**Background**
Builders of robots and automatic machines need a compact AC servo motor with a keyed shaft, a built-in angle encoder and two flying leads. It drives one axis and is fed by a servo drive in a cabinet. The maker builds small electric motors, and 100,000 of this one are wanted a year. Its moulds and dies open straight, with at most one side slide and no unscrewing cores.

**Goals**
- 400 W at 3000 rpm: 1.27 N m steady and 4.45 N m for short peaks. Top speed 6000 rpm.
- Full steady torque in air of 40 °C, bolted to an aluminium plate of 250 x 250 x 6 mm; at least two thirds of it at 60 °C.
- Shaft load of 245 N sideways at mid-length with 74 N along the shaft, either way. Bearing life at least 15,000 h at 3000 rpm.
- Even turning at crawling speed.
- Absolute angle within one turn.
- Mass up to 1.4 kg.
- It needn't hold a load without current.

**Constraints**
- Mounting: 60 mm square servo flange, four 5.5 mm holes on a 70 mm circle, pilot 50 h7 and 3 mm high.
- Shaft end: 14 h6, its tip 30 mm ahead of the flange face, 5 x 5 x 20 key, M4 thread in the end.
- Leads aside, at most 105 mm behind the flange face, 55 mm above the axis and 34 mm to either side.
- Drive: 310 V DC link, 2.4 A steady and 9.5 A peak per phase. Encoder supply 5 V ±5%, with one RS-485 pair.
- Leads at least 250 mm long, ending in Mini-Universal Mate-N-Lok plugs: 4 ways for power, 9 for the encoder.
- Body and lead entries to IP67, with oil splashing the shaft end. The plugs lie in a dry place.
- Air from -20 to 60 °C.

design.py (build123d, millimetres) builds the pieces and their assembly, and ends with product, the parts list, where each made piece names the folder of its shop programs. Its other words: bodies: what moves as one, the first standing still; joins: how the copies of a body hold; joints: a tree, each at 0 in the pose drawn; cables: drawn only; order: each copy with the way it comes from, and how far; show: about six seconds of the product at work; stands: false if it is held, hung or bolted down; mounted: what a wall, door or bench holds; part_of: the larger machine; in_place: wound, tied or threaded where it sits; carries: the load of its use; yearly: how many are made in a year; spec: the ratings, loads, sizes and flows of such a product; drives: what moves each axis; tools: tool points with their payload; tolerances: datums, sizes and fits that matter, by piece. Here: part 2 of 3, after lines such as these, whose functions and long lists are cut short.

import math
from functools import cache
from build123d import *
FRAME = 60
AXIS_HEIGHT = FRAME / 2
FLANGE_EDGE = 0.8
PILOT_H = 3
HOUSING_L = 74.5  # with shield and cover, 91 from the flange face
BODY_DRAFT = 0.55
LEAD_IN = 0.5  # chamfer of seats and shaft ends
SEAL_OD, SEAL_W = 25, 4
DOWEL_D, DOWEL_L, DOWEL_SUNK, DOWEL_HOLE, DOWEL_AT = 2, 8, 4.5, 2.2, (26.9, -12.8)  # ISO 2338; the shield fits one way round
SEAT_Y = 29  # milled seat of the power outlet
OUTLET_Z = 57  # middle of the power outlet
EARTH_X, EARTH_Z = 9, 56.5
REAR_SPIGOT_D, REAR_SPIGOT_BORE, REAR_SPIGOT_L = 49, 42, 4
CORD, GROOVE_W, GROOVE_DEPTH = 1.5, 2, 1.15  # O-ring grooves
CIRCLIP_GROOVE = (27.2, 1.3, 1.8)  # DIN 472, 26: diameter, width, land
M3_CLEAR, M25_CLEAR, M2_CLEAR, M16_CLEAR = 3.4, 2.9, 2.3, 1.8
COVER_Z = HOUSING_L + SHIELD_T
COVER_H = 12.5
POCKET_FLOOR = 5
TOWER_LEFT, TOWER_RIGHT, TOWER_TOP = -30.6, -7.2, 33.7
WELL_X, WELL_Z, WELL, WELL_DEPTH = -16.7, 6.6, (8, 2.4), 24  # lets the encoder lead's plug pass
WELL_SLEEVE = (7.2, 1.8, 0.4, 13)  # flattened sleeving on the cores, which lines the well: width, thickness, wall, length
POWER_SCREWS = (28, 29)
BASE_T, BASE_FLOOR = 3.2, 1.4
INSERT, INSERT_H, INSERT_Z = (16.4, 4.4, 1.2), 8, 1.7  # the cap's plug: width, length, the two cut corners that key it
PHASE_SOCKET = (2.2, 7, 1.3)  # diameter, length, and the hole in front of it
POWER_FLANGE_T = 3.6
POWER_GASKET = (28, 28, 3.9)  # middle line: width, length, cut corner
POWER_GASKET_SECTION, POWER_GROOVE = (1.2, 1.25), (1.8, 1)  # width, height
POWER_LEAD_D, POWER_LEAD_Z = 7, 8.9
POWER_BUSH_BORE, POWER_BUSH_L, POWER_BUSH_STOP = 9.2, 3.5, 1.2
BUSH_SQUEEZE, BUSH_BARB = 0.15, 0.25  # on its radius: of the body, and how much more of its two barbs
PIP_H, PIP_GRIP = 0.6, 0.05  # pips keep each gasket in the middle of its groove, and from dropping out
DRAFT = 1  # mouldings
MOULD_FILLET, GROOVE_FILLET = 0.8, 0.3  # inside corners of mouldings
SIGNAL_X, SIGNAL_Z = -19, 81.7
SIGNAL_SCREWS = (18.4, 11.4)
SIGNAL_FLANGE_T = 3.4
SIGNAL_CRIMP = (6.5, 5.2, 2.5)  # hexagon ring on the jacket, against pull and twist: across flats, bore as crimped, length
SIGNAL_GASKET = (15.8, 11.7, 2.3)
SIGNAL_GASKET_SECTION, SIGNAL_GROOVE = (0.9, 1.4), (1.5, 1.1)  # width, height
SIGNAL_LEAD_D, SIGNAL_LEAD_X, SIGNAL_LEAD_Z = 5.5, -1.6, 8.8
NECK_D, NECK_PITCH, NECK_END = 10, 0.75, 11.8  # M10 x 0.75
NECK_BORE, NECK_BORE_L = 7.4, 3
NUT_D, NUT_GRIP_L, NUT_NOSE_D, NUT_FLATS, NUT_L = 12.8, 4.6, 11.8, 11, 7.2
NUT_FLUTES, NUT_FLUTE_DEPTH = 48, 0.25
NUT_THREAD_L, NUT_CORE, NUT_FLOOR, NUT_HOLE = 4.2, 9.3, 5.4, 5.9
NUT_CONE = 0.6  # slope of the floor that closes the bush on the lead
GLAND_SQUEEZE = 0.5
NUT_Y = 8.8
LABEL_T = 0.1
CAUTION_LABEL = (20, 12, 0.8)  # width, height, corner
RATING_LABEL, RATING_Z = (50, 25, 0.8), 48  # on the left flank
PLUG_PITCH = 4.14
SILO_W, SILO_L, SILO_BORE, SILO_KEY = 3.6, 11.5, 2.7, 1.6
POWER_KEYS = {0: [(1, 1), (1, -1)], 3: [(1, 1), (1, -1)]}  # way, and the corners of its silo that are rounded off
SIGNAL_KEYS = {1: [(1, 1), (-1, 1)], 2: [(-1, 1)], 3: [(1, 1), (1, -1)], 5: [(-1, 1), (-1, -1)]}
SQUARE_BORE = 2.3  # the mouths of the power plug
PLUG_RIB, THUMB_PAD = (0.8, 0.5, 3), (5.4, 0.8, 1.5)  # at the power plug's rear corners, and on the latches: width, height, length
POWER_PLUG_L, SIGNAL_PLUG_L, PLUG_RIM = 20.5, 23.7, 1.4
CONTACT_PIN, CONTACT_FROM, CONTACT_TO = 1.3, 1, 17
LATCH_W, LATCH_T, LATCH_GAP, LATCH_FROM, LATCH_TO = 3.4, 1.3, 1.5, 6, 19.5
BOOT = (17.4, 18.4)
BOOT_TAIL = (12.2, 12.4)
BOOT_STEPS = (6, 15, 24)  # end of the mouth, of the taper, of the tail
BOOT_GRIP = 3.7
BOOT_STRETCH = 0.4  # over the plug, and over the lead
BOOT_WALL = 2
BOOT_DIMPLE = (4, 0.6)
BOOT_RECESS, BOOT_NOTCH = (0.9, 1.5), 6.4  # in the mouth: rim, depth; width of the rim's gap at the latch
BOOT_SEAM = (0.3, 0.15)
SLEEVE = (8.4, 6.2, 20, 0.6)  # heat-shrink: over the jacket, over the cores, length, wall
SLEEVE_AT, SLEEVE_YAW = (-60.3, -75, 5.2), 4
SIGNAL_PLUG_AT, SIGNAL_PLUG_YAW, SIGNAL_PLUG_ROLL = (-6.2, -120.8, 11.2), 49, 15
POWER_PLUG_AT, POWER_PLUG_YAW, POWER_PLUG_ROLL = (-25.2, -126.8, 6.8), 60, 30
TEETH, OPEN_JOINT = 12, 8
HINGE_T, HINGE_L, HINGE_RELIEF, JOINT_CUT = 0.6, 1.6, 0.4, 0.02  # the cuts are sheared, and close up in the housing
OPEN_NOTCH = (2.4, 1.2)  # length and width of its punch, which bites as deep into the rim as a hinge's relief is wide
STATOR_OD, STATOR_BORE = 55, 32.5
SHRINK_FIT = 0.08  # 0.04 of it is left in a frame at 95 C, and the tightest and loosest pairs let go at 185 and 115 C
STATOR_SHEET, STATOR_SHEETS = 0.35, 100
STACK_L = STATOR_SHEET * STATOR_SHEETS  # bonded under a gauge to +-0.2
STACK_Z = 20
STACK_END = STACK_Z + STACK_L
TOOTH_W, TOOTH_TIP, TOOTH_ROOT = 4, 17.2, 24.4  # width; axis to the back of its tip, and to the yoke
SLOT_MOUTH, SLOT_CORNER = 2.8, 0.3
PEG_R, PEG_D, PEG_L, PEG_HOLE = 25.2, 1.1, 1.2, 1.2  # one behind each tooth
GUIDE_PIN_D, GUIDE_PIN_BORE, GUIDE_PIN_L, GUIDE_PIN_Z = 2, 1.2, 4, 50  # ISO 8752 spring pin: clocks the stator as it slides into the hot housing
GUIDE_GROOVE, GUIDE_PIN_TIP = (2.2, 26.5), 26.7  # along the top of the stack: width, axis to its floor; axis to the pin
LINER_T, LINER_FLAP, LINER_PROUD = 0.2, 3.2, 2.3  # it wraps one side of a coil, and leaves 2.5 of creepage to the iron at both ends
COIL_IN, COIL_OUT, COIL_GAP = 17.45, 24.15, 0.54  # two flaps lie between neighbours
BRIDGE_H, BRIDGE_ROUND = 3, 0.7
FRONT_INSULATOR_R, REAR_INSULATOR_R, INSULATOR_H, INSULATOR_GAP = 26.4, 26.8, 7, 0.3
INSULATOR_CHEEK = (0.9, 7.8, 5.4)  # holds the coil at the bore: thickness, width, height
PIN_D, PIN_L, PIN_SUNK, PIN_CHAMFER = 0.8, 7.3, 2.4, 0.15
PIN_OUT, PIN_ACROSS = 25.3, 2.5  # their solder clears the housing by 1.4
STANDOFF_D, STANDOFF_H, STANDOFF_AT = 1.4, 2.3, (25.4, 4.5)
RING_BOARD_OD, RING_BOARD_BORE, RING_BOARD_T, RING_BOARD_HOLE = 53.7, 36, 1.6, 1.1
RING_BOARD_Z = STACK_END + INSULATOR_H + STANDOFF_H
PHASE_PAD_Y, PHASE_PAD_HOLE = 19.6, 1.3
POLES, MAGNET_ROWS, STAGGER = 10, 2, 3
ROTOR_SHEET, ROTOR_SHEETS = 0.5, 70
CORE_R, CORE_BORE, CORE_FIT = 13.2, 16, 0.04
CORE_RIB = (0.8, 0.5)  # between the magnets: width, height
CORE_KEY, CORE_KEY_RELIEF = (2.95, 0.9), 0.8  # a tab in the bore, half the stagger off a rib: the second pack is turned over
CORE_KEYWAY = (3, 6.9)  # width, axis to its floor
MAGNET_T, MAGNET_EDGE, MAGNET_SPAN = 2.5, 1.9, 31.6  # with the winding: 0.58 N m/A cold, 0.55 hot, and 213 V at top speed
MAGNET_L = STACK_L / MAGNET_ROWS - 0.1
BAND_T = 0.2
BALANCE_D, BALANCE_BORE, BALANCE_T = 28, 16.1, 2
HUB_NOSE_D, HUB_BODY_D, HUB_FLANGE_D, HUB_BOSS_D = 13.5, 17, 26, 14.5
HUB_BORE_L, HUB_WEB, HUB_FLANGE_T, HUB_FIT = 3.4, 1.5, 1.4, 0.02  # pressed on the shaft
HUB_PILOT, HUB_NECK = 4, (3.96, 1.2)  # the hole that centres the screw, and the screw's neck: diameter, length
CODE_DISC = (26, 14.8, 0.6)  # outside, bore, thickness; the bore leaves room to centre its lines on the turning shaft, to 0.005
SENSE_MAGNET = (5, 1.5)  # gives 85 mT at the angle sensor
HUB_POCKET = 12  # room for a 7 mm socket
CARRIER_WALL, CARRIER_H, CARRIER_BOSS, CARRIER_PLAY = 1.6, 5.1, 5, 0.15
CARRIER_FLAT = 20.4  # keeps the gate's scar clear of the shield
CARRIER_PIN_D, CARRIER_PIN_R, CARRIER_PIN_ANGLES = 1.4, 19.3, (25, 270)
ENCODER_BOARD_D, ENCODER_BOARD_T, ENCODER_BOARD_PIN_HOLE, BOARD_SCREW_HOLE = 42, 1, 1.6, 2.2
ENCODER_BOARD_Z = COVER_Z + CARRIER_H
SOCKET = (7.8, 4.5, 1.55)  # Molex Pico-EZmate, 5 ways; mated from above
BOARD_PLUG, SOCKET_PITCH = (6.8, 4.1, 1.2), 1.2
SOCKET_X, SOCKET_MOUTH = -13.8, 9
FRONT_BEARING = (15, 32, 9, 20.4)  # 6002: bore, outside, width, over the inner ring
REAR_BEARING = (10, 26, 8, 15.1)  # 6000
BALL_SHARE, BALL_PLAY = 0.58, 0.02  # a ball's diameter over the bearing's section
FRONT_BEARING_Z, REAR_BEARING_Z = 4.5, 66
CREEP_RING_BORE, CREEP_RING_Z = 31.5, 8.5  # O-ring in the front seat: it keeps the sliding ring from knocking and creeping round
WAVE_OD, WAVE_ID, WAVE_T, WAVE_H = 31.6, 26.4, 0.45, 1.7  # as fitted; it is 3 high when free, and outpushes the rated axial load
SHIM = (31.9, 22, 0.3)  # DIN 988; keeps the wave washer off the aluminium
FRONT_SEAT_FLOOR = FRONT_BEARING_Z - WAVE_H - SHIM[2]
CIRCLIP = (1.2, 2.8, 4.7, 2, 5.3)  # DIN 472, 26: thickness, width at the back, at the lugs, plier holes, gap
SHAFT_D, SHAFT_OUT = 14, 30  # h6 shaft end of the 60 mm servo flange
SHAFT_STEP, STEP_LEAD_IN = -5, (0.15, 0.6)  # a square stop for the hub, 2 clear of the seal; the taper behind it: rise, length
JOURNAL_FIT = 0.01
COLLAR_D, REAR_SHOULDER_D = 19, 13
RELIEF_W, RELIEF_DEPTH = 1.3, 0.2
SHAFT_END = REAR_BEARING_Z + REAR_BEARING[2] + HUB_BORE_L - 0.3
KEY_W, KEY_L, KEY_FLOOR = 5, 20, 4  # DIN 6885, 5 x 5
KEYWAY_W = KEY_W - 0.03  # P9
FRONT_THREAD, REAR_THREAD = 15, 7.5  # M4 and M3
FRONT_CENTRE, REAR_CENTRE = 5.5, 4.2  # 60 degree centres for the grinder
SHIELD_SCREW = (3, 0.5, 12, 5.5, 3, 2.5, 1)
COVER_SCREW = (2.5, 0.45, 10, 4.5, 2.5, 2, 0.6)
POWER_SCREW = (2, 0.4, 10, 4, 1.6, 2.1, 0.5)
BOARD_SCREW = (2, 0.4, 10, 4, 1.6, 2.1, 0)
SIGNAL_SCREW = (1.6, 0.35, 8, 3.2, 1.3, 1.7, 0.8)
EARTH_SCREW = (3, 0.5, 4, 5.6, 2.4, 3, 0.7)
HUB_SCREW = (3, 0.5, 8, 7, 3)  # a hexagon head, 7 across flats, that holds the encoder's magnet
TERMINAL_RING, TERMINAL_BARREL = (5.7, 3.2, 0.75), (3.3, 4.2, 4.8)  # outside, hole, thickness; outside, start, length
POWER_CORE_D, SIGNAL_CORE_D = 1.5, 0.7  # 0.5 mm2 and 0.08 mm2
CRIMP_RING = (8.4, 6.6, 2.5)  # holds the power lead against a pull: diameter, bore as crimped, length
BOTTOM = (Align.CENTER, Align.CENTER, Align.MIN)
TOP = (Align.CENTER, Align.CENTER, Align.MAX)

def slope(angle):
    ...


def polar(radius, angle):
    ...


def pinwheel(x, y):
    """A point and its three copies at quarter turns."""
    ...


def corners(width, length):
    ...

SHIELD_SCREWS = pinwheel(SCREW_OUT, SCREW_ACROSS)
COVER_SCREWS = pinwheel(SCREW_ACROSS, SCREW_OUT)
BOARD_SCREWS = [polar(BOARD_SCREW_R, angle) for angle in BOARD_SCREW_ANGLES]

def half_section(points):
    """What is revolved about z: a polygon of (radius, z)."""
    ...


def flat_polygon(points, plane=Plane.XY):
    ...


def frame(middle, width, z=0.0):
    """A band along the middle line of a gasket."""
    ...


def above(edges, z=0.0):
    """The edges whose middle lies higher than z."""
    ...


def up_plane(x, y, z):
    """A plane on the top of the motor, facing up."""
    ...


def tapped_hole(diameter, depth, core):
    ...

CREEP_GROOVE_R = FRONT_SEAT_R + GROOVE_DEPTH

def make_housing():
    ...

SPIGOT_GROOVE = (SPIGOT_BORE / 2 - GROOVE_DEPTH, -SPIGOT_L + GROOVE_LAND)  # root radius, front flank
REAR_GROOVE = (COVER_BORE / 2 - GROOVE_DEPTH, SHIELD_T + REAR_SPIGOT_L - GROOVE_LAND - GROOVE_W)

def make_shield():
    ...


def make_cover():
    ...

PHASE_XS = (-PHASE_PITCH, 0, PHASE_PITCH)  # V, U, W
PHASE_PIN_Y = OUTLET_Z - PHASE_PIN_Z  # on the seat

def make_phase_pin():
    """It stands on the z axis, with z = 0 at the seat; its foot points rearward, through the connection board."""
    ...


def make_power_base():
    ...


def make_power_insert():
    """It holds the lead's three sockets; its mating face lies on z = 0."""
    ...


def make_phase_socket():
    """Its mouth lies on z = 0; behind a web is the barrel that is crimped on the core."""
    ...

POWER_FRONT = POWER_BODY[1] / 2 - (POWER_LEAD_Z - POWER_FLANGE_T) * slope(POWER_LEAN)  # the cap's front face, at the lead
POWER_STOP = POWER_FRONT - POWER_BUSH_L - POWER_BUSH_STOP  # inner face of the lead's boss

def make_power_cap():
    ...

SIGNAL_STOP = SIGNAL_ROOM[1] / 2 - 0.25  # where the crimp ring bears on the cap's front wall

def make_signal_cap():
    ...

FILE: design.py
@cache
def gland_nut_moulding():
    """The nut before it is tapped."""
    hole = NUT_HOLE / 2
    with BuildPart() as nut:
        revolve(half_section([(NUT_CORE / 2, 0), (NUT_D / 2, 0), (NUT_D / 2 - 0.08, NUT_GRIP_L), (NUT_NOSE_D / 2, NUT_GRIP_L + 0.3), (NUT_NOSE_D / 2 - 0.05, NUT_L - 0.6), (NUT_FLATS / 2 - 0.3, NUT_L),
                              (hole + 0.03, NUT_L), (hole, NUT_FLOOR + NUT_CONE * (NUT_CORE / 2 - hole)), (NUT_CORE / 2 - 0.06, NUT_FLOOR)]), axis=Axis.Z)
        with PolarLocations(NUT_D / 2 + 0.1, NUT_FLUTES):
            Cone(NUT_FLUTE_DEPTH + 0.05, NUT_FLUTE_DEPTH + 0.12, NUT_L, align=BOTTOM, mode=Mode.SUBTRACT)
        with BuildSketch(Plane.XY.offset(NUT_GRIP_L + 0.5)):
            with PolarLocations(NUT_FLATS / 2 + 0.5, 6):
                Rectangle(1, NUT_FLATS / 2)
        extrude(amount=NUT_L - NUT_GRIP_L, taper=-DRAFT, mode=Mode.SUBTRACT)
    return nut.part


def make_gland_nut():
    with BuildPart() as nut:
        add(gland_nut_moulding())
        Cylinder(NUT_CORE / 2, NUT_FLOOR, align=BOTTOM, mode=Mode.SUBTRACT)
        Cylinder(NECK_D / 2, NUT_THREAD_L, align=BOTTOM, mode=Mode.SUBTRACT)
    return nut.part


def make_ring(outside, bore, height):
    """A plain ring on z = 0: balance rings, discs, bands."""
    with BuildPart() as ring:
        Cylinder(outside / 2, height, align=BOTTOM)
        Hole(bore / 2)
    return ring.part


def make_power_bush():
    """It goes into the cap with z = 0 first."""
    inner, outer, step = POWER_LEAD_D / 2, POWER_BUSH_BORE / 2 + BUSH_SQUEEZE, POWER_BUSH_L / 7
    barbs = [(outer - 0.2, 0), (outer + BUSH_BARB, 2 * step), (outer, 2.5 * step), (outer, 3 * step), (outer + BUSH_BARB, 5 * step), (outer, 5.5 * step)]
    with BuildPart() as bush:
        revolve(half_section([(inner, 0), *barbs, (outer, POWER_BUSH_L), (inner, POWER_BUSH_L)]), axis=Axis.Z)
    return bush.part


def make_gland_bush():
    """Its stem lies in the neck. Its head fills the nut, whose floor squeezes it on the neck's end and on the lead."""
    inner, stem, head = SIGNAL_LEAD_D / 2, NECK_BORE / 2 + 0.05, NUT_CORE / 2 - 0.05
    shoulder = NUT_Y + NUT_FLOOR + GLAND_SQUEEZE - (NECK_END - NECK_BORE_L)
    nose = shoulder + NUT_CONE * (head - inner - 0.5)
    with BuildPart() as bush:
        revolve(half_section([(inner, 0), (stem, 0), (stem, NECK_BORE_L), (head, NECK_BORE_L), (head, shoulder), (inner + 0.5, nose), (inner, nose)]), axis=Axis.Z)
    return bush.part


def make_signal_crimp():
    flats, bore, length = SIGNAL_CRIMP
    with BuildPart() as ring:
        with BuildSketch() as section:
            RegularPolygon(flats / 2, 6, major_radius=False, rotation=30)
            fillet(section.vertices(), 0.8)
            Circle(bore / 2, mode=Mode.SUBTRACT)
        extrude(amount=length)
    return ring.part


def gasket(middle, section, groove):
    """A moulded cord with rounded edges, in the shape of its groove, with two pips on each side."""
    width, length, _ = middle
    with BuildPart() as band:
        extrude(frame(middle, section[0]), amount=section[1])
        fillet(band.edges().group_by(Axis.Z)[0] + band.edges().group_by(Axis.Z)[-1], 0.35 * section[0])
        with Locations(*[(x, y, section[1] / 2) for x, y in corners(width, 0.4 * length) + corners(0.4 * width, length)]):
            Cylinder(groove[0] / 2 + PIP_GRIP, PIP_H)
    return band.part


def make_power_gasket():
    return gasket(POWER_GASKET, POWER_GASKET_SECTION, POWER_GROOVE)


def make_signal_gasket():
    return gasket(SIGNAL_GASKET, SIGNAL_GASKET_SECTION, SIGNAL_GROOVE)


def label(width, height, corner):
    with BuildPart() as film:
        with BuildSketch():
            RectangleRounded(width, height, corner)
        extrude(amount=LABEL_T)
    return film.part


def make_caution_label():
    return label(*CAUTION_LABEL)


def make_rating_label():
    return label(*RATING_LABEL)


# ================================================================ stator
HALF_PITCH = 180 / TEETH
PEG_PLACES = [polar(PEG_R, 360 / TEETH * k) for k in range(TEETH)]
SLOT_ANGLES = [(2 * k + 1) * HALF_PITCH for k in range(TEETH)]
RIM_R = (STATOR_OD + SHRINK_FIT) / 2
RELIEF_R = RIM_R - HINGE_T - HINGE_RELIEF / 2
JOINT_ENDS = [RIM_R - HINGE_RELIEF / 2 if k == OPEN_JOINT else RELIEF_R for k in range(TEETH)]


def beside_tooth(out, across):
    """A point given along and across a tooth, in the frame of the slot next to it."""
    c, s = polar(1, HALF_PITCH)
    return out * c + across * s, across * c - out * s


def both_sides(points):
    return points + [(x, -y) for x, y in reversed(points) if abs(y) > 1e-6]


def slot_back(out):
    return out / math.cos(math.radians(HALF_PITCH)), 0


def stator_slot():
    """One slot, on the x axis, open to the bore."""
    mouth = TOOTH_TIP * slope(HALF_PITCH) - SLOT_MOUTH / 2 / math.cos(math.radians(HALF_PITCH))
    side = [(STATOR_BORE / 2 - 1, -SLOT_MOUTH / 2), beside_tooth(TOOTH_TIP, mouth), beside_tooth(TOOTH_TIP, TOOTH_W / 2), beside_tooth(TOOTH_ROOT, TOOTH_W / 2), slot_back(TOOTH_ROOT)]
    with BuildSketch() as slot:
        add(flat_polygon(both_sides(side)))
        fillet([v for v in slot.vertices() if abs(v.Y) > SLOT_MOUTH / 2 + 0.1], SLOT_CORNER)
    return slot.sketch


def stator_rim(stock=0.0):
    width, floor = GUIDE_GROOVE
    with BuildSketch() as rim:
        Circle(RIM_R + stock)
        with Locations((0, floor + width)):
            RectangleRounded(width, 2 * width, SLOT_CORNER, mode=Mode.SUBTRACT)
    return rim.sketch


def hinge_reliefs():
    """Where the cuts through the yoke end: a narrow slot along each hinge, and a notch that leaves the open joint as much iron."""
    with BuildSketch() as reliefs:
        for k, angle in enumerate(SLOT_ANGLES):
            length, width = OPEN_NOTCH if k == OPEN_JOINT else (HINGE_L, HINGE_RELIEF)
            with Locations(polar(JOINT_ENDS[k] + (width - HINGE_RELIEF) / 2, angle)):
                SlotOverall(length, width, rotation=angle + 90)
    return reliefs.sketch


def make_stator_lamination():
    with BuildPart() as lamination:
        with BuildSketch():
            add(stator_rim())
            Circle(STATOR_BORE / 2, mode=Mode.SUBTRACT)
            with PolarLocations(0, TEETH, start_angle=HALF_PITCH):
                add(stator_slot(), mode=Mode.SUBTRACT)
            with Locations(*PEG_PLACES):
                Circle(PEG_HOLE / 2, mode=Mode.SUBTRACT)
            add(hinge_reliefs(), mode=Mode.SUBTRACT)
            for end, angle in zip(JOINT_ENDS, SLOT_ANGLES):
                Rectangle(end, JOINT_CUT, rotation=angle, align=(Align.MIN, Align.CENTER), mode=Mode.SUBTRACT)
        extrude(amount=STATOR_SHEET)
    return lamination.part


def coil_face(out):
    """How far the coil reaches across its tooth, at this distance from the axis."""
    return out * slope(HALF_PITCH) - COIL_GAP / 2


def liner_line(inset):
    """The liner's outer face (inset 0) or inner face: a flap, the tooth's tip, its flank, the yoke, and the other flap."""
    tip, flank, root = TOOTH_TIP + inset, TOOTH_W / 2 + inset, TOOTH_ROOT - inset
    lift, (run, rise) = (LINER_T - inset) / math.cos(math.radians(HALF_PITCH)), polar(LINER_FLAP, HALF_PITCH)
    inner, outer = coil_face(tip) + lift, coil_face(root) + lift
    return [(tip + run, inner + rise), (tip, inner), (tip, flank), (root, flank), (root, outer), (root - run, outer - rise)]


def make_slot_liner():
    """On one side of the tooth on the x axis, with its flaps folded over the coil; z = 0 is the middle of the stack."""
    outer, inner = liner_line(0), liner_line(LINER_T)
    with BuildPart() as liner:
        with BuildSketch():
            with BuildLine():
                FilletPolyline(*outer, radius=SLOT_CORNER)
                Line(outer[-1], inner[-1])
                FilletPolyline(*inner, radius=SLOT_CORNER - LINER_T)
                Line(inner[0], outer[0])
            make_face()
        extrude(amount=STACK_L / 2 + LINER_PROUD, both=True)
    return liner.part


COIL_WINDOW = TOOTH_W + 2 * LINER_T


def tooth_point(tooth, out, across):
    c, s = polar(1, 360 / TEETH * tooth)
    return out * c - across * s, out * s + across * c


PINS = [tooth_point(tooth, PIN_OUT, side * PIN_ACROSS) for tooth in range(TEETH) for side in (-1, 1)]
PHASE_PADS = [(x, PHASE_PAD_Y) for x in PHASE_XS]


@cache
def insulator(radius):
    """Lies on an end of the tooth on the x axis, at z = 0: outer wall, bridge under the coil, and cheek at the bore."""
    cheek_t, cheek_w, cheek_h = INSULATOR_CHEEK
    with BuildPart() as former:
        with BuildSketch():
            Circle(radius)
            add(flat_polygon(both_sides([(out, INSULATOR_GAP / 2 - out * slope(HALF_PITCH)) for out in (TOOTH_ROOT, radius + 1)])), mode=Mode.INTERSECT)
        extrude(amount=INSULATOR_H, taper=DRAFT / 2)
        with BuildSketch(Plane.YZ.offset(TOOTH_TIP - 0.5)) as bridge:
            Rectangle(TOOTH_W, BRIDGE_H, align=(Align.CENTER, Align.MIN))
            fillet(bridge.vertices().group_by(Axis.Y)[-1], BRIDGE_ROUND)
        extrude(amount=TOOTH_ROOT - TOOTH_TIP + 1)
        with BuildSketch():
            with Locations((TOOTH_TIP - cheek_t / 2, 0)):
                Rectangle(cheek_t, cheek_w)
        extrude(amount=cheek_h, taper=DRAFT / 2)
        with Locations((PEG_R, 0)):
            Cone(PEG_D / 2 - 0.05, PEG_D / 2, PEG_L, align=TOP)
    return former.part


def make_front_insulator():
    with BuildPart() as former:
        add(insulator(FRONT_INSULATOR_R))
        chamfer(former.edges().group_by(Axis.Z)[-1].sort_by(Axis.X)[-1], LEAD_IN)
    return former.part


def rear_insulator_cavity():
    """With the stand-off for the board, and without the room of the pins that it is moulded round."""
    with BuildPart() as former:
        add(insulator(REAR_INSULATOR_R))
        with Locations((*STANDOFF_AT, INSULATOR_H)):
            Cone(STANDOFF_D / 2, STANDOFF_D / 2 - 0.1, STANDOFF_H, align=BOTTOM)
    return former.part


def terminal_pins():
    with BuildPart() as pins:
        with Locations(*[(x, y, INSULATOR_H - PIN_SUNK) for x, y in PINS[:2]]):
            add(make_terminal_pin())
    return pins.part


def make_rear_insulator():
    with BuildPart() as former:
        add(rear_insulator_cavity())
        add(terminal_pins(), mode=Mode.SUBTRACT)
    return former.part


def coil_build(out):
    """How thick the winding is at this distance from the axis."""
    return coil_face(out) - COIL_WINDOW / 2


def make_coil():
    """The winding of the tooth on the x axis; z = 0 is the middle of the stack."""
    window = STACK_L + 2 * BRIDGE_H
    with BuildPart() as coil:
        for out in (COIL_IN, COIL_OUT):
            with BuildSketch(Plane.YZ.offset(out)):
                RectangleRounded(COIL_WINDOW + 2 * coil_build(out), window + 2 * coil_build(out), BRIDGE_ROUND + coil_build(out))
        loft(ruled=True)
        with BuildSketch(Plane.YZ):
            RectangleRounded(COIL_WINDOW, window, BRIDGE_ROUND)
        extrude(amount=TOOTH_ROOT, mode=Mode.SUBTRACT)
    return coil.part


def make_terminal_pin():
    with BuildPart() as pin:
        Cylinder(PIN_D / 2, PIN_L, align=BOTTOM)
        chamfer(pin.edges().filter_by(GeomType.CIRCLE), PIN_CHAMFER)
    return pin.part


def make_guide_pin():
    with BuildPart() as pin:
        Cylinder(GUIDE_PIN_D / 2, GUIDE_PIN_L, align=BOTTOM)
        chamfer(pin.edges().filter_by(GeomType.CIRCLE), 0.35, 0.15, reference=pin.faces().filter_by(GeomType.CYLINDER)[0])
        Hole(GUIDE_PIN_BORE / 2)
    return pin.part


def make_dowel():
    with BuildPart() as dowel:
        Cylinder(DOWEL_D / 2, DOWEL_L, align=BOTTOM)
        chamfer(dowel.edges().filter_by(GeomType.CIRCLE), DOWEL_D / 10)
    return dowel.part


def make_connection_board():
    with BuildPart() as board:
        with BuildSketch():
            Circle(RING_BOARD_OD / 2)
            Circle(RING_BOARD_BORE / 2, mode=Mode.SUBTRACT)
            with Locations(*PINS):
                Circle(RING_BOARD_HOLE / 2, mode=Mode.SUBTRACT)
            with Locations(*PHASE_PADS):
                Circle(PHASE_PAD_HOLE / 2, mode=Mode.SUBTRACT)
        extrude(amount=RING_BOARD_T)
    return board.part


# ================================================================ rotor
FRONT_SHOULDER = FRONT_BEARING_Z + FRONT_BEARING[2]
CORE_SEAT = (STACK_Z - BALANCE_T, STACK_END + BALANCE_T + 1)
# Ground seats of the shaft: diameter, from, to.
SHAFT_SEATS = [(SHAFT_D, -SHAFT_OUT, SHAFT_STEP - RELIEF_W), (FRONT_BEARING[0] + JOURNAL_FIT, SHAFT_STEP + STEP_LEAD_IN[1], FRONT_SHOULDER - RELIEF_W),
               (CORE_BORE + CORE_FIT, CORE_SEAT[0] + RELIEF_W, CORE_SEAT[1]), (REAR_BEARING[0] + JOURNAL_FIT, REAR_BEARING_Z + RELIEF_W, SHAFT_END)]


def make_shaft():
    (end, *_), (front, *_), (core, *_), (rear, *_) = [(d / 2, a, b) for d, a, b in SHAFT_SEATS]
    with BuildPart() as shaft:
        revolve(half_section([(0, -SHAFT_OUT), (end - LEAD_IN, -SHAFT_OUT), (end, LEAD_IN - SHAFT_OUT), (end, SHAFT_STEP), (front - STEP_LEAD_IN[0], SHAFT_STEP),
                              (front, SHAFT_STEP + STEP_LEAD_IN[1]), (front, FRONT_SHOULDER), (COLLAR_D / 2, FRONT_SHOULDER), (COLLAR_D / 2, CORE_SEAT[0]), (core, CORE_SEAT[0]), (core, CORE_SEAT[1]),
                              (REAR_SHOULDER_D / 2, CORE_SEAT[1] + 3), (REAR_SHOULDER_D / 2, REAR_BEARING_Z), (rear, REAR_BEARING_Z),
                              (rear, SHAFT_END - 0.4), (rear - 0.4, SHAFT_END), (0, SHAFT_END)]), axis=Axis.Z)
        # reliefs for the grinding wheel
        for radius, z in ((end, SHAFT_STEP - RELIEF_W), (front, FRONT_SHOULDER - RELIEF_W), (core, CORE_SEAT[0]), (rear, REAR_BEARING_Z)):
            with Locations((0, 0, z)):
                add(make_ring(COLLAR_D, 2 * (radius - RELIEF_DEPTH), RELIEF_W), mode=Mode.SUBTRACT)
        with BuildSketch(up_plane(0, KEY_FLOOR, -SHAFT_OUT)):
            SlotOverall(2 * KEY_L, KEYWAY_W, rotation=90)
        extrude(amount=KEY_W, mode=Mode.SUBTRACT)
        # keyway of the core, which runs out in the cone behind its seat
        with BuildSketch(up_plane(0, CORE_KEYWAY[1], STACK_END)):
            SlotOverall(2 * STACK_L + CORE_KEYWAY[0], CORE_KEYWAY[0], rotation=90)
        extrude(amount=KEY_W, mode=Mode.SUBTRACT)
        with Locations(Location((0, 0, -SHAFT_OUT), (180, 0, 0))):
            add(tapped_hole(4, FRONT_THREAD, 3.3), mode=Mode.SUBTRACT)
            Cone(0, FRONT_CENTRE / 2, FRONT_CENTRE / 2 / slope(30), align=TOP, mode=Mode.SUBTRACT)
        with Locations((0, 0, SHAFT_END)):
            add(tapped_hole(3, REAR_THREAD, 2.5), mode=Mode.SUBTRACT)
            Cone(0, REAR_CENTRE / 2, REAR_CENTRE / 2 / slope(30), align=TOP, mode=Mode.SUBTRACT)
    return shaft.part


def make_key():
    """DIN 6885 form AB, with one round end; its square end lies on y = 0."""
    with BuildPart() as key:
        with BuildSketch():
            SlotOverall(2 * KEY_L, KEY_W, rotation=90)
            Rectangle(2 * KEY_W, KEY_L, align=(Align.CENTER, Align.MAX), mode=Mode.INTERSECT)
        extrude(amount=KEY_W)
        chamfer(key.faces().sort_by(Axis.Z)[0].edges() + key.faces().sort_by(Axis.Z)[-1].edges(), 0.3)
    return key.part


def core_bore():
    """With the key's tab at the top, between two reliefs."""
    width, depth = CORE_KEY
    with BuildSketch() as bore:
        Circle(CORE_BORE / 2)
        with Locations(*[(side * (width + CORE_KEY_RELIEF) / 2, CORE_BORE / 2 - depth / 2) for side in (1, -1)]):
            SlotOverall(2 * CORE_KEY_RELIEF, CORE_KEY_RELIEF, rotation=90)
        with Locations((0, CORE_BORE / 2)):
            RectangleRounded(width, 2 * depth, ROTOR_SHEET / 2, mode=Mode.SUBTRACT)
    return bore.sketch


def make_rotor_lamination():
    with BuildPart() as lamination:
        with BuildSketch():
            Circle(CORE_R)
            with PolarLocations(CORE_R, POLES, start_angle=180 / POLES - STAGGER / 2):
                RectangleRounded(2 * CORE_RIB[1], CORE_RIB[0], 0.25)
            add(core_bore(), mode=Mode.SUBTRACT)
        extrude(amount=ROTOR_SHEET)
    return lamination.part


def make_magnet():
    """A crowned segment on the x axis."""
    half = MAGNET_SPAN / 2
    with BuildPart() as magnet:
        with BuildSketch():
            with BuildLine():
                crown = ThreePointArc(polar(CORE_R + MAGNET_EDGE, -half), (CORE_R + MAGNET_T, 0), polar(CORE_R + MAGNET_EDGE, half))
                back = ThreePointArc(polar(CORE_R, half), (CORE_R, 0), polar(CORE_R, -half))
                Line(crown @ 1, back @ 0)
                Line(back @ 1, crown @ 0)
            make_face()
        extrude(amount=MAGNET_L, dir=(0, 0, 1))
    return magnet.part


def make_magnet_band():
    bore = 2 * (CORE_R + MAGNET_T)
    return make_ring(bore + 2 * BAND_T, bore, STACK_L)


def make_balance_ring():
    return make_ring(BALANCE_D, BALANCE_BORE, BALANCE_T)


def ball_track(bore, outside, width, play=0.0):
    """The room that the balls sweep."""
    return Solid.make_torus((bore + outside) / 4, BALL_SHARE * (outside - bore) / 4 + play).moved(Pos(0, 0, width / 2))


def make_inner_ring(bore, outside, width, shoulder):
    with BuildPart() as ring:
        add(make_ring(shoulder, bore, width))
        add(ball_track(bore, outside, width, BALL_PLAY), mode=Mode.SUBTRACT)
    return ring.part


def make_outer_ring(bore, outside, width, shoulder):
    """The outer ring, with the seals and the balls, which run in the inner ring's groove."""
    with BuildPart() as ring:
        Cylinder(outside / 2, width, align=BOTTOM)
        chamfer(ring.edges().filter_by(GeomType.CIRCLE), 0.3)
        Hole(shoulder / 2 + 0.3)
        add(ball_track(bore, outside, width))
    return ring.part


def make_wave_washer():
    wave = (WAVE_H - WAVE_T) / 2
    rims = [Edge.make_spline([(*polar(d / 2, a), wave + wave * math.cos(math.radians(3 * a))) for a in range(0, 360, 10)], periodic=True) for d in (WAVE_ID, WAVE_OD)]
    with BuildPart() as washer:
        extrude(Face.make_surface_from_curves(*rims), amount=WAVE_T, dir=(0, 0, 1))
    return washer.part


def make_oil_seal():
    """Double lip; the air side lies on z = 0."""
    r, room, w = FRONT_BEARING[0] / 2, (SEAL_OD - FRONT_BEARING[0]) / 2, SEAL_W
    case = [(0.93, 0), (1.02, 0.1), (1.02, 0.9), (0.93, 1), (0.76, 1), (0.72, 0.95), (0.72, 0.28)]
    lips = [(0.4, 0.28), (0.35, 0.45), (0.45, 0.7), (0.35, 0.95), (0.23, 0.95), (-0.03, 0.72), (0.2, 0.3), (0, 0.12), (0, 0.04), (0.22, 0)]
    with BuildPart() as seal:
        revolve(half_section([(r + a * room, b * w) for a, b in case] + [(r + a * w, b * w) for a, b in lips]), axis=Axis.Z)
    return seal.part


def make_o_ring(root):
    """As it lies in its groove, with this inner radius."""
    with BuildPart() as ring:
        Torus(root + CORD / 2, CORD / 2)
    return ring.part


def make_circlip():
    """As it lies in its groove, with the gap toward -y."""
    thickness, back, lug, hole, gap = CIRCLIP
    outer = CIRCLIP_GROOVE[0] / 2
    with BuildPart() as ring:
        with BuildSketch():
            Circle(outer)
            with Locations((0, -0.2 * back)):
                Circle(outer - 0.8 * back, mode=Mode.SUBTRACT)
            with Locations((0, -outer)):
                RectangleRounded(gap + 4 * hole, 2 * lug, hole / 2)
                Rectangle(gap, 3 * lug, mode=Mode.SUBTRACT)
            Circle(outer, mode=Mode.INTERSECT)
            with Locations(*[(side * (gap / 2 + hole), lug - outer - 0.8 * hole) for side in (1, -1)]):
                Circle(hole / 2, mode=Mode.SUBTRACT)
        extrude(amount=thickness)
    return ring.part


# ================================================================ encoder
HUB_Z = REAR_BEARING_Z + REAR_BEARING[2]
HUB_FLOOR = HUB_BORE_L + HUB_WEB  # under the screw's head
HUB_FACE = HUB_FLOOR + HUB_FLANGE_T  # under the code disc
HUB_L = HUB_FACE + CODE_DISC[2] + 0.2
HUB_BORE = REAR_BEARING[0] + JOURNAL_FIT - HUB_FIT
HUB_OUTSIDE = [(HUB_NOSE_D / 2, 0), (HUB_NOSE_D / 2, 1), (HUB_BODY_D / 2, 2.5), (HUB_BODY_D / 2, HUB_FLOOR), (HUB_FLANGE_D / 2, HUB_FLOOR),
               (HUB_FLANGE_D / 2, HUB_FACE), (HUB_BOSS_D / 2, HUB_FACE), (HUB_BOSS_D / 2, HUB_L)]


def make_encoder_hub():
    """Its nose, on z = 0, clamps the inner ring of the rear bearing."""
    with BuildPart() as hub:
        revolve(half_section([(HUB_BORE / 2 + 0.3, 0), *HUB_OUTSIDE, (HUB_POCKET / 2 + 0.3, HUB_L), (HUB_POCKET / 2, HUB_L - 0.3), (HUB_POCKET / 2, HUB_FLOOR),
                              (HUB_PILOT / 2, HUB_FLOOR), (HUB_PILOT / 2, HUB_BORE_L), (HUB_BORE / 2, HUB_BORE_L), (HUB_BORE / 2, 0.3)]), axis=Axis.Z)
    return hub.part


MAGNET_SEAT = SENSE_MAGNET[0] + 0.1


def make_hub_screw():
    """It bears on z = 0. Its neck centres it in the hub, and with it the magnet in its head."""
    d, pitch, length, flats, height = HUB_SCREW
    with BuildPart() as screw:
        with BuildSketch():
            RegularPolygon(flats / 2, 6, major_radius=False)
        extrude(amount=height)
        Cylinder(HUB_NECK[0] / 2, HUB_NECK[1], align=TOP)
        chamfer(screw.edges().sort_by(Axis.Z)[0], pitch / 2)
        Cylinder(d / 2, length, align=TOP)
        with Locations((0, 0, height)):
            Cylinder(MAGNET_SEAT / 2, SENSE_MAGNET[1], align=TOP, mode=Mode.SUBTRACT)
    return screw.part


def make_sense_magnet():
    with BuildPart() as magnet:
        Cylinder(SENSE_MAGNET[0] / 2, SENSE_MAGNET[1], align=BOTTOM)
    return magnet.part


CARRIER_PINS = [polar(CARRIER_PIN_R, angle) for angle in CARRIER_PIN_ANGLES]


def make_encoder_carrier():
    outer, lean = (REAR_SPIGOT_BORE - CARRIER_PLAY) / 2, CARRIER_H * slope(DRAFT)
    with BuildPart() as carrier:
        revolve(half_section([(outer - CARRIER_WALL, 0), (outer, 0), (outer - lean, CARRIER_H), (outer - CARRIER_WALL + lean, CARRIER_H)]), axis=Axis.Z)
        split(bisect_by=Plane((CARRIER_FLAT, 0, 0), z_dir=(1, 0, slope(DRAFT))), keep=Keep.BOTTOM)
        for places, diameter in ((BOARD_SCREWS, CARRIER_BOSS), (CARRIER_PINS, 2 * CARRIER_PIN_D - 0.2)):
            with Locations(*places):
                Cone(diameter / 2, diameter / 2 - lean, CARRIER_H, align=BOTTOM)
            fillet([edge for edge in above(carrier.edges(Select.NEW)) if edge.center().Z < CARRIER_H - 1], MOULD_FILLET)
        with Locations(*BOARD_SCREWS):
            Cone(M2_CLEAR / 2 + lean, M2_CLEAR / 2, CARRIER_H, align=BOTTOM, mode=Mode.SUBTRACT)
        with Locations(*[(x, y, CARRIER_H) for x, y in CARRIER_PINS]):
            Cone(CARRIER_PIN_D / 2, CARRIER_PIN_D / 2 - 0.1, ENCODER_BOARD_T + 0.3, align=BOTTOM)
    return carrier.part


def make_encoder_board():
    with BuildPart() as board:
        with BuildSketch():
            Circle(ENCODER_BOARD_D / 2)
            with Locations(*BOARD_SCREWS):
                Circle(BOARD_SCREW_HOLE / 2, mode=Mode.SUBTRACT)
            with Locations(*CARRIER_PINS):
                Circle(ENCODER_BOARD_PIN_HOLE / 2, mode=Mode.SUBTRACT)
        extrude(amount=ENCODER_BOARD_T)
    return board.part

def make_board_plug():
    """As it lies in its socket; the cores leave it at y = 0, toward +y."""
    with BuildPart() as plug:
        with Locations((0, 0, SOCKET[2])):
            Box(*BOARD_PLUG, align=(Align.CENTER, Align.MAX, Align.MAX))
    return plug.part


def make_board_socket():
    with BuildPart() as socket:
        Box(*SOCKET, align=(Align.CENTER, Align.MAX, Align.MIN))
        add(make_board_plug(), mode=Mode.SUBTRACT)
    return socket.part


# ================================================================ leads
def plug_ways(rows):
    return [((i - (rows - 1) / 2) * PLUG_PITCH, (j - (rows - 1) / 2) * PLUG_PITCH) for j in range(rows) for i in range(rows)]


def silo(keyed):
    with BuildSketch() as section:
        Rectangle(SILO_W, SILO_W)
        for x, y in pinwheel(1, 1):
            fillet(section.vertices().sort_by_distance((x * SILO_W, y * SILO_W, 0))[0], SILO_KEY if (x, y) in keyed else 0.3)
    return section.sketch


def make_plug(rows, length, keys):
    """A square latching plug; its mating face lies on z = 0 and its wires leave toward -z."""
    side = rows * PLUG_PITCH + PLUG_RIM
    wall, under, over = -side / 2, -side / 2 - LATCH_GAP, -side / 2 - LATCH_GAP - LATCH_T
    latch = [(wall, -SILO_L - 1), (under, -SILO_L - 1), (under, -LATCH_FROM - 2), (under + 1.2, -LATCH_FROM - 2), (under + 1.2, -LATCH_FROM - 1), (under, -LATCH_FROM),
             (over, -LATCH_FROM), (over, -LATCH_TO), (under, -LATCH_TO), (under, -SILO_L - 2.5), (wall, -SILO_L - 2.5)]
    with BuildPart() as plug:
        with BuildSketch():
            for k, way in enumerate(plug_ways(rows)):
                with Locations(way):
                    add(silo(keys.get(k, [])))
        extrude(amount=-SILO_L)
        with Locations((0, 0, -SILO_L)):
            Box(side, side, length - SILO_L, align=TOP)
        extrude(flat_polygon(latch, Plane.XZ), amount=LATCH_W / 2, both=True)
        with Locations((under, 0, -LATCH_TO)):
            Box(LATCH_T + THUMB_PAD[1], THUMB_PAD[0], THUMB_PAD[2], align=(Align.MAX, Align.CENTER, Align.MIN))
        with Locations(*plug_ways(rows)):
            Hole(SILO_BORE / 2)
    return plug.part


def make_power_plug():
    """With square mouths, and ribs at its rear corners."""
    side, (width, height, length) = 2 * PLUG_PITCH + PLUG_RIM, PLUG_RIB
    with BuildPart() as plug:
        add(make_plug(2, POWER_PLUG_L, POWER_KEYS))
        with BuildSketch():
            with Locations(*plug_ways(2)):
                Circle(SILO_BORE / 2)
                RectangleRounded(SQUARE_BORE, SQUARE_BORE, 0.3, mode=Mode.SUBTRACT)
        extrude(amount=-CONTACT_FROM)
        with BuildSketch():
            with Locations(*plug_ways(2)):
                RectangleRounded(SQUARE_BORE, SQUARE_BORE, 0.3)
        extrude(amount=-CONTACT_FROM, mode=Mode.SUBTRACT)
        with Locations(*[(x, y, -POWER_PLUG_L) for x, y in corners(side - width, side)]):
            Box(width, 2 * height, length, align=BOTTOM)
    return plug.part


def make_contact():
    """A crimp pin, placed as it lies in its plug."""
    pin, barrel = CONTACT_PIN / 2, SILO_BORE / 2
    with BuildPart() as contact:
        revolve(half_section([(0, -CONTACT_FROM), (pin / 2, -CONTACT_FROM), (pin, -CONTACT_FROM - 0.8), (pin, 2 - SILO_L), (barrel, 1 - SILO_L), (barrel, -CONTACT_TO),
                              (barrel - 0.3, -CONTACT_TO), (barrel - 0.3, -SILO_L - 1), (0, -SILO_L - 1)]), axis=Axis.Z)
    return contact.part


@cache
def boot_room():
    side, (mouth, taper, tail) = 3 * PLUG_PITCH + PLUG_RIM, BOOT_STEPS
    with BuildPart() as room:
        with BuildSketch():
            Rectangle(side - BOOT_STRETCH, side - BOOT_STRETCH)
        extrude(amount=BOOT_GRIP, taper=DRAFT)
        with BuildSketch():
            RectangleRounded(BOOT[0] - 2 * BOOT_RECESS[0], BOOT[1] - 2 * BOOT_RECESS[0], 0.5)
            Rectangle(BOOT[0] / 2 + 0.1, BOOT_NOTCH, align=(Align.MAX, Align.CENTER))
        extrude(amount=BOOT_RECESS[1], taper=DRAFT)
        for size, z in (((side - 1.4, side - 1.4), BOOT_GRIP), ((side - 1.6, side - 1.6), mouth + 1), ((BOOT_TAIL[0] - 2 * BOOT_WALL, BOOT_TAIL[1] - 2 * BOOT_WALL + 0.2), taper)):
            with BuildSketch(Plane.XY.offset(z)):
                RectangleRounded(*size, 1)
        loft(ruled=True)
        with Locations((0, 0, taper)):
            Cone(SIGNAL_LEAD_D / 2, (SIGNAL_LEAD_D - BOOT_STRETCH) / 2, tail - taper, align=BOTTOM)
    return room.part


def make_boot():
    """Its mouth lies on z = 0, and the lead leaves toward +z."""
    mouth, taper, tail = BOOT_STEPS
    with BuildPart() as boot:
        for size, z, less in ((BOOT, 0, 0), (BOOT, mouth, 0.3), (BOOT_TAIL, taper, 0), (BOOT_TAIL, tail, 0.4)):
            with BuildSketch(Plane.XY.offset(z)):
                RectangleRounded(size[0] - less, size[1] - less, 1)
        loft(ruled=True)
        for side in (1, -1):
            with Locations(Location((side * BOOT_TAIL[0] / 2, 0, (taper + tail) / 2), (0, side * 90, 0))):
                Cone(BOOT_DIMPLE[0] / 2 - BOOT_DIMPLE[1], BOOT_DIMPLE[0] / 2, BOOT_DIMPLE[1], align=TOP, mode=Mode.SUBTRACT)
        for side in (1, -1):
            crest = [(BOOT[1], 0), (BOOT[1] - 0.3, mouth), (BOOT_TAIL[1], taper), (BOOT_TAIL[1] - 0.4, tail)]
            seam = [(side * (size / 2 - BOOT_SEAM[1]), z) for size, z in crest] + [(side * BOOT[1], tail), (side * BOOT[1], 0)]
            extrude(flat_polygon(seam, Plane.YZ), amount=BOOT_SEAM[0] / 2, both=True, mode=Mode.SUBTRACT)
        add(boot_room(), mode=Mode.SUBTRACT)
    return boot.part


def make_sleeve():
    """Shrunk over the end of the jacket; the cores leave toward +z."""
    wide, narrow, length, wall = SLEEVE
    outside = [(wide / 2, 0), (wide / 2, length - 6), (narrow / 2, length - 3), (narrow / 2, length)]
    with BuildPart() as sleeve:
        revolve(half_section(outside + [(r - wall, z) for r, z in reversed(outside)]), axis=Axis.Z)
    return sleeve.part


def make_well_sleeve():
    width, thickness, wall, length = WELL_SLEEVE
    with BuildPart() as sleeve:
        with BuildSketch():
            SlotOverall(width, thickness)
            SlotOverall(width - 2 * wall, thickness - 2 * wall, mode=Mode.SUBTRACT)
        extrude(amount=-length)
    return sleeve.part


def make_earth_terminal():
    """Its ring lies on z = 0, and its barrel points along +x."""
    (ring, hole, thickness), (barrel, start, length) = TERMINAL_RING, TERMINAL_BARREL
    with BuildPart() as terminal:
        with BuildSketch():
            Circle(ring / 2)
            Rectangle(start + thickness, barrel - thickness, align=(Align.MIN, Align.CENTER))
            Circle(hole / 2, mode=Mode.SUBTRACT)
        extrude(amount=thickness)
        with BuildSketch(Plane.YZ.offset(start)):
            with Locations((0, barrel / 2 + 0.05)):
                Circle(barrel / 2)
                Circle(POWER_CORE_D / 2, mode=Mode.SUBTRACT)
        extrude(amount=length)
    return terminal.part


# ================================================================ screws
def make_screw(d, pitch, length, head, height, drive, washer, pan=False):
    """A socket cap or cross-recessed pan head screw, with its captive spring washer if it has one; it bears on z = 0."""
    top = washer + height
    with BuildPart() as screw:
        with Locations((0, 0, washer)):
            Cylinder(head / 2, height, align=BOTTOM)
        if pan:
            fillet(screw.edges().sort_by(Axis.Z)[-1], 0.55 * height)
        else:
            chamfer(screw.edges().sort_by(Axis.Z)[-1], d / 10)
        with Locations((0, 0, washer)):
            Cylinder(d / 2, length, align=TOP)
        chamfer(screw.edges().sort_by(Axis.Z)[0], 0.6 * pitch)
        if washer:
            revolve(half_section([(0, 0), (head / 2, 0), (head / 2, 0.7 * washer), (head / 2 - 0.3 * washer, washer), (0, washer)]), axis=Axis.Z)
        with BuildSketch(Plane.XY.offset(top)):
            if pan:
                Rectangle(drive, d / 4)
                Rectangle(d / 4, drive)
            else:
                RegularPolygon(drive / 2, 6, major_radius=False)
        extrude(amount=-0.55 * height, mode=Mode.SUBTRACT)
    return screw.part


def thread(male, d, pitch, start, end):
    return {"male": male, "d": d, "pitch": pitch, "from": list(start), "to": list(end)}


def screw_entry(name, size, finish):
    d, pitch, length, *_, washer = size
    return {"bought": name, "material": "bolt steel 23MnB4", "finish": finish, "threads": [thread(True, d, pitch, (0, 0, 0), (0, 0, washer - length))]}


# ================================================================ places
MOTOR = Location((0, 0, AXIS_HEIGHT), (90, 0, 0))
FORWARD = Rot(-90, 0, 0)  # turns a piece's z toward the flange
FLIP = Rot(180, 0, 0)


def on_axis(z, x=0.0, y=0.0, turn=0.0):
    """A place in the motor, z behind the flange face."""
    return MOTOR * Location((x, y, z), (0, 0, turn))


def lying(at, yaw, roll=0.0):
    return Location(at, (0, 0, yaw)) * Rot(90, 0, 0) * Rot(0, 0, -roll)


POWER_SEAT = Location((0, -OUTLET_Z, AXIS_HEIGHT + SEAT_Y))
POWER_CAP = POWER_SEAT * Pos(0, 0, BASE_T)
POWER_ENTRY = POWER_CAP * Pos(0, 0, POWER_LEAD_Z) * FORWARD
INSERT_PLACE = POWER_SEAT * Pos(0, PHASE_PIN_Y, INSERT_Z)
EARTH = POWER_SEAT * Location((EARTH_X, OUTLET_Z - EARTH_Z, 0), (0, 0, 180))
SIGNAL_CAP = Location((SIGNAL_X, -SIGNAL_Z, AXIS_HEIGHT + TOWER_TOP))
GLAND = SIGNAL_CAP * Pos(SIGNAL_LEAD_X, 0, SIGNAL_LEAD_Z) * FORWARD
WELL_PLACE = on_axis(COVER_Z + WELL_Z, WELL_X, TOWER_TOP - 1.5) * FORWARD
SOCKET_PLACE = on_axis(ENCODER_BOARD_Z + ENCODER_BOARD_T, SOCKET_X, SOCKET_MOUTH)
SIGNAL_PLUG = lying(SIGNAL_PLUG_AT, SIGNAL_PLUG_YAW, SIGNAL_PLUG_ROLL)
BOOT_PLACE = SIGNAL_PLUG * Pos(0, 0, BOOT_GRIP - SIGNAL_PLUG_L) * FLIP
POWER_PLUG = lying(POWER_PLUG_AT, POWER_PLUG_YAW, POWER_PLUG_ROLL)
SLEEVE_PLACE = lying(SLEEVE_AT, SLEEVE_YAW)
RATING_PLACE = on_axis(FLANGE_EDGE, -FRAME / 2) * Rot(0, BODY_DRAFT, 0) * Pos(0, 0, RATING_Z) * Rot(0, -90, 0)
SIGNAL_WAYS = [plug_ways(3)[k] for k in (5, 8, 2, 1, 0)]  # data -, data +, 5 V, 0 V, shield
ROW_SHEETS = ROTOR_SHEETS // MAGNET_ROWS
TOOTH_ANGLES = [360 / TEETH * k for k in range(TEETH)]
MAGNET_PLACES = [on_axis(STACK_Z + (row + 0.5) * STACK_L / MAGNET_ROWS - MAGNET_L / 2, turn=k * 360 / POLES + (row - 0.5) * STAGGER) for row in range(MAGNET_ROWS) for k in range(POLES)]
PACK_PLACES = [on_axis(STACK_Z + k * ROTOR_SHEET) if k < ROW_SHEETS else on_axis(STACK_Z + (k + 1) * ROTOR_SHEET) * Rot(0, 180, 0) for k in range(ROTOR_SHEETS)]

if __name__ == "__main__":
    stator_lamination, rotor_lamination, liner, coil, pin = make_stator_lamination(), make_rotor_lamination(), make_slot_liner(), make_coil(), make_terminal_pin()
    magnet, balance_ring, contact, power_gasket = make_magnet(), make_balance_ring(), make_contact(), make_power_gasket()
    front_insulator, rear_insulator, phase_pin, phase_socket = make_front_insulator(), make_rear_insulator(), make_phase_pin(), make_phase_socket()
    shield_screw, cover_screw = make_screw(*SHIELD_SCREW), make_screw(*COVER_SCREW)
    power_screw, signal_screw, board_screw = make_screw(*POWER_SCREW, pan=True), make_screw(*SIGNAL_SCREW, pan=True), make_screw(*BOARD_SCREW, pan=True)
    assembly = Compound(children=[
        on_axis(0) * make_housing(),  # Housing-1
        on_axis(HOUSING_L) * make_shield(),  # Rear shield-1
        on_axis(COVER_Z) * make_cover(),  # Encoder cover-1
        *[on_axis(STACK_Z + k * STATOR_SHEET) * stator_lamination for k in range(STATOR_SHEETS)],  # Stator lamination
        *[on_axis(STACK_Z + STACK_L / 2, turn=angle) * side * liner for angle in TOOTH_ANGLES for side in (Pos(), FLIP)],  # Slot liner
        *[on_axis(STACK_Z, turn=angle) * FLIP * front_insulator for angle in TOOTH_ANGLES],  # Front insulator
        *[on_axis(STACK_END, turn=angle) * rear_insulator for angle in TOOTH_ANGLES],  # Rear insulator
        *[on_axis(STACK_Z + STACK_L / 2, turn=angle) * coil for angle in TOOTH_ANGLES],  # Stator coil
        *[on_axis(STACK_END + INSULATOR_H - PIN_SUNK, x, y) * pin for x, y in PINS],  # Terminal pin
        on_axis(RING_BOARD_Z) * make_connection_board(),  # Connection board-1
        on_axis(GUIDE_PIN_Z, 0, GUIDE_PIN_TIP) * FORWARD * make_guide_pin(),  # Stator pin-1
        on_axis(HOUSING_L - DOWEL_SUNK, *DOWEL_AT) * make_dowel(),  # Shield dowel-1
        on_axis(0) * make_shaft(),  # Shaft-1
        on_axis(-SHAFT_OUT, 0, KEY_FLOOR) * FORWARD * make_key(),  # Key-1
        *[place * rotor_lamination for place in PACK_PLACES],  # Rotor lamination
        *[place * magnet for place in MAGNET_PLACES],  # Rotor magnet
        on_axis(STACK_Z) * make_magnet_band(),  # Magnet band-1
        *[on_axis(z) * balance_ring for z in (STACK_Z - BALANCE_T, STACK_END)],  # Balance ring
        on_axis(FRONT_BEARING_Z) * make_inner_ring(*FRONT_BEARING),  # Front bearing inner ring-1
        on_axis(FRONT_BEARING_Z) * make_outer_ring(*FRONT_BEARING),  # Front bearing outer ring-1
        on_axis(REAR_BEARING_Z) * make_inner_ring(*REAR_BEARING),  # Rear bearing inner ring-1
        on_axis(REAR_BEARING_Z) * make_outer_ring(*REAR_BEARING),  # Rear bearing outer ring-1
        on_axis(FRONT_SEAT_FLOOR) * make_ring(*SHIM),  # Shim ring-1
        on_axis(FRONT_BEARING_Z - WAVE_H) * make_wave_washer(),  # Wave washer-1
        on_axis(-PILOT_H) * make_oil_seal(),  # Oil seal-1
        on_axis(REAR_BEARING_Z - CIRCLIP[0]) * make_circlip(),  # Bearing circlip-1
        on_axis(CREEP_RING_Z) * make_o_ring(CREEP_GROOVE_R - CORD),  # Bearing O-ring-1
        on_axis(HOUSING_L + SPIGOT_GROOVE[1] + GROOVE_W / 2) * make_o_ring(SPIGOT_GROOVE[0]),  # Housing O-ring-1
        on_axis(HOUSING_L + REAR_GROOVE[1] + GROOVE_W / 2) * make_o_ring(REAR_GROOVE[0]),  # Cover O-ring-1
        *[on_axis(COVER_Z, x, y) * shield_screw for x, y in SHIELD_SCREWS],  # Shield screw
        on_axis(HUB_Z) * make_encoder_hub(),  # Encoder hub-1
        on_axis(HUB_Z + HUB_FACE) * make_ring(*CODE_DISC),  # Code disc-1
        on_axis(HUB_Z + HUB_FLOOR) * make_hub_screw(),  # Hub screw-1
        on_axis(HUB_Z + HUB_FLOOR + HUB_SCREW[4] - SENSE_MAGNET[1]) * make_sense_magnet(),  # Encoder magnet-1
        on_axis(COVER_Z) * make_encoder_carrier(),  # Encoder carrier-1
        on_axis(ENCODER_BOARD_Z) * make_encoder_board(),  # Encoder board-1
        *[on_axis(ENCODER_BOARD_Z + ENCODER_BOARD_T, x, y) * board_screw for x, y in BOARD_SCREWS],  # Board screw
        SOCKET_PLACE * make_board_socket(),  # Board socket-1
        SOCKET_PLACE * make_board_plug(),  # Board plug-1
        WELL_PLACE * make_well_sleeve(),  # Well sleeve-1
        *[on_axis(COVER_Z + POCKET_FLOOR, x, y) * cover_screw for x, y in COVER_SCREWS],  # Cover screw
        EARTH * make_earth_terminal(),  # Earth terminal-1
        EARTH * Pos(0, 0, TERMINAL_RING[2]) * make_screw(*EARTH_SCREW, pan=True),  # Earth screw-1
        POWER_SEAT * make_power_base(),  # Power base-1
        *[POWER_SEAT * Pos(x, PHASE_PIN_Y) * phase_pin for x in PHASE_XS],  # Phase pin
        INSERT_PLACE * make_power_insert(),  # Power insert-1
        *[INSERT_PLACE * Pos(x, 0, INSERT_H - PHASE_SOCKET[1]) * phase_socket for x in PHASE_XS],  # Phase socket
        POWER_CAP * make_power_cap(),  # Power cap-1
        *[place * Pos(0, 0, POWER_GROOVE[1] - POWER_GASKET_SECTION[1]) * power_gasket for place in (POWER_SEAT, POWER_CAP)],  # Power gasket
        POWER_ENTRY * Pos(0, 0, POWER_FRONT - POWER_BUSH_L) * make_power_bush(),  # Power bush-1
        POWER_ENTRY * Pos(0, 0, POWER_STOP - 0.15 - CRIMP_RING[2]) * make_ring(*CRIMP_RING),  # Cable crimp ring-1
        *[POWER_CAP * Pos(x, y, POWER_FLANGE_T) * power_screw for x, y in corners(*POWER_SCREWS)],  # Power cap screw
        SIGNAL_CAP * make_signal_cap(),  # Encoder cap-1
        SIGNAL_CAP * Pos(0, 0, SIGNAL_GROOVE[1] - SIGNAL_GASKET_SECTION[1]) * make_signal_gasket(),  # Encoder gasket-1
        GLAND * Pos(0, 0, NECK_END - NECK_BORE_L) * make_gland_bush(),  # Gland bush-1
        GLAND * Pos(0, 0, NUT_Y) * make_gland_nut(),  # Gland nut-1
        GLAND * Pos(0, 0, SIGNAL_STOP - SIGNAL_CRIMP[2]) * make_signal_crimp(),  # Encoder crimp ring-1
        *[SIGNAL_CAP * Pos(x, y, SIGNAL_FLANGE_T) * signal_screw for x, y in corners(*SIGNAL_SCREWS)],  # Encoder cap screw
        POWER_PLUG * make_power_plug(),  # Power plug-1
        *[POWER_PLUG * Pos(x, y) * contact for x, y in plug_ways(2)],  # Power contact
        SLEEVE_PLACE * make_sleeve(),  # Heat-shrink sleeve-1
        SIGNAL_PLUG * make_plug(3, SIGNAL_PLUG_L, SIGNAL_KEYS),  # Encoder plug-1
        *[SIGNAL_PLUG * Pos(x, y) * contact for x, y in SIGNAL_WAYS],  # Encoder contact
        BOOT_PLACE * make_boot(),  # Plug boot-1
        on_axis(COVER_Z + COVER_H) * make_caution_label(),  # Caution label-1
        RATING_PLACE * make_rating_label(),  # Rating label-1
    ])


# ================================================================ cables
def at(place, x=0.0, y=0.0, z=0.0):
    """Where a point of a placed piece lies in the product."""
    return tuple((place * Pos(x, y, z)).position)


def cable(d, finish, points):
    """A smooth run through points; at each it heads the way between its neighbours."""
    spots = [Vector(p) for p in points]
    legs = [(b - a).normalized() for a, b in zip(spots, spots[1:])]
    ways = [(a + b).normalized() for a, b in zip([legs[0], *legs], [*legs, legs[-1]])]
    return {"d": d, "finish": finish, "through": [["stator", [round(v, 2) for v in p], [round(v, 3) for v in way]] for p, way in zip(spots, ways)]}


POWER_CORES = ["white plastic", "red plastic", "black plastic", "#12a060 plastic"]  # V, U, W, earth
SIGNAL_CORES = ["#d06070 plastic", "white plastic", "brown plastic", "blue plastic", "tinned"]
POWER_JACKET_END, SIGNAL_JACKET_END = POWER_STOP - CRIMP_RING[2] - 0.5, SIGNAL_STOP - SIGNAL_CRIMP[2] - 0.2
POWER_LOOP = [(0, -31, 71.2), (-1, -20, 71.7), (-5, -8, 71.2), (-13, 7, 67.4), (-28, 25, 55.5), (-45, 33, 34), (-58, 15, 12), (-62, -21, 4), (-61.8, -51, 4.2)]
SIGNAL_LOOP = [(-21.8, -54, 75.6), (-24.4, -39, 76.2), (-29.5, -16, 72), (-38, 6, 64.8), (-49, 26, 53.5), (-61, 35, 40), (-70, 27, 27.5), (-73, 3, 20), (-68, -41.5, 17.2), (-63.5, -56, 18.5),
               (-57, -71, 17.5), (-49, -83, 13.5)]
# The earth core is the longest in the outlet: the cap can lie aside while its screw is driven, and it parts last. On the seat.
EARTH_LOOP = [(1.6, 1.8, 9.8), (6, 0.4, 8), (8.8, 3.8, 6), (6, 7.4, 4.2), (0, 9, 3.2), (-5.6, 8.6, 2.8), (-8.6, 4.6, 2.8), (-5, 0.8, 2.4)]
# The encoder's cores go once round above its board, so that the cover can stand aside while they are plugged in. In the cover.
SERVICE_LOOP = [(-15.8, 15.4, 7.3), (-13, 11.4, 9), (-7.5, 3, 9.3), (-2, -8, 9.3), (7, -10, 9.3), (13, -2, 9.3), (9.5, 8, 9.3), (1, 13, 9.2), (-6.5, 15.2, 7.8), (-11.4, 13.6, 7)]
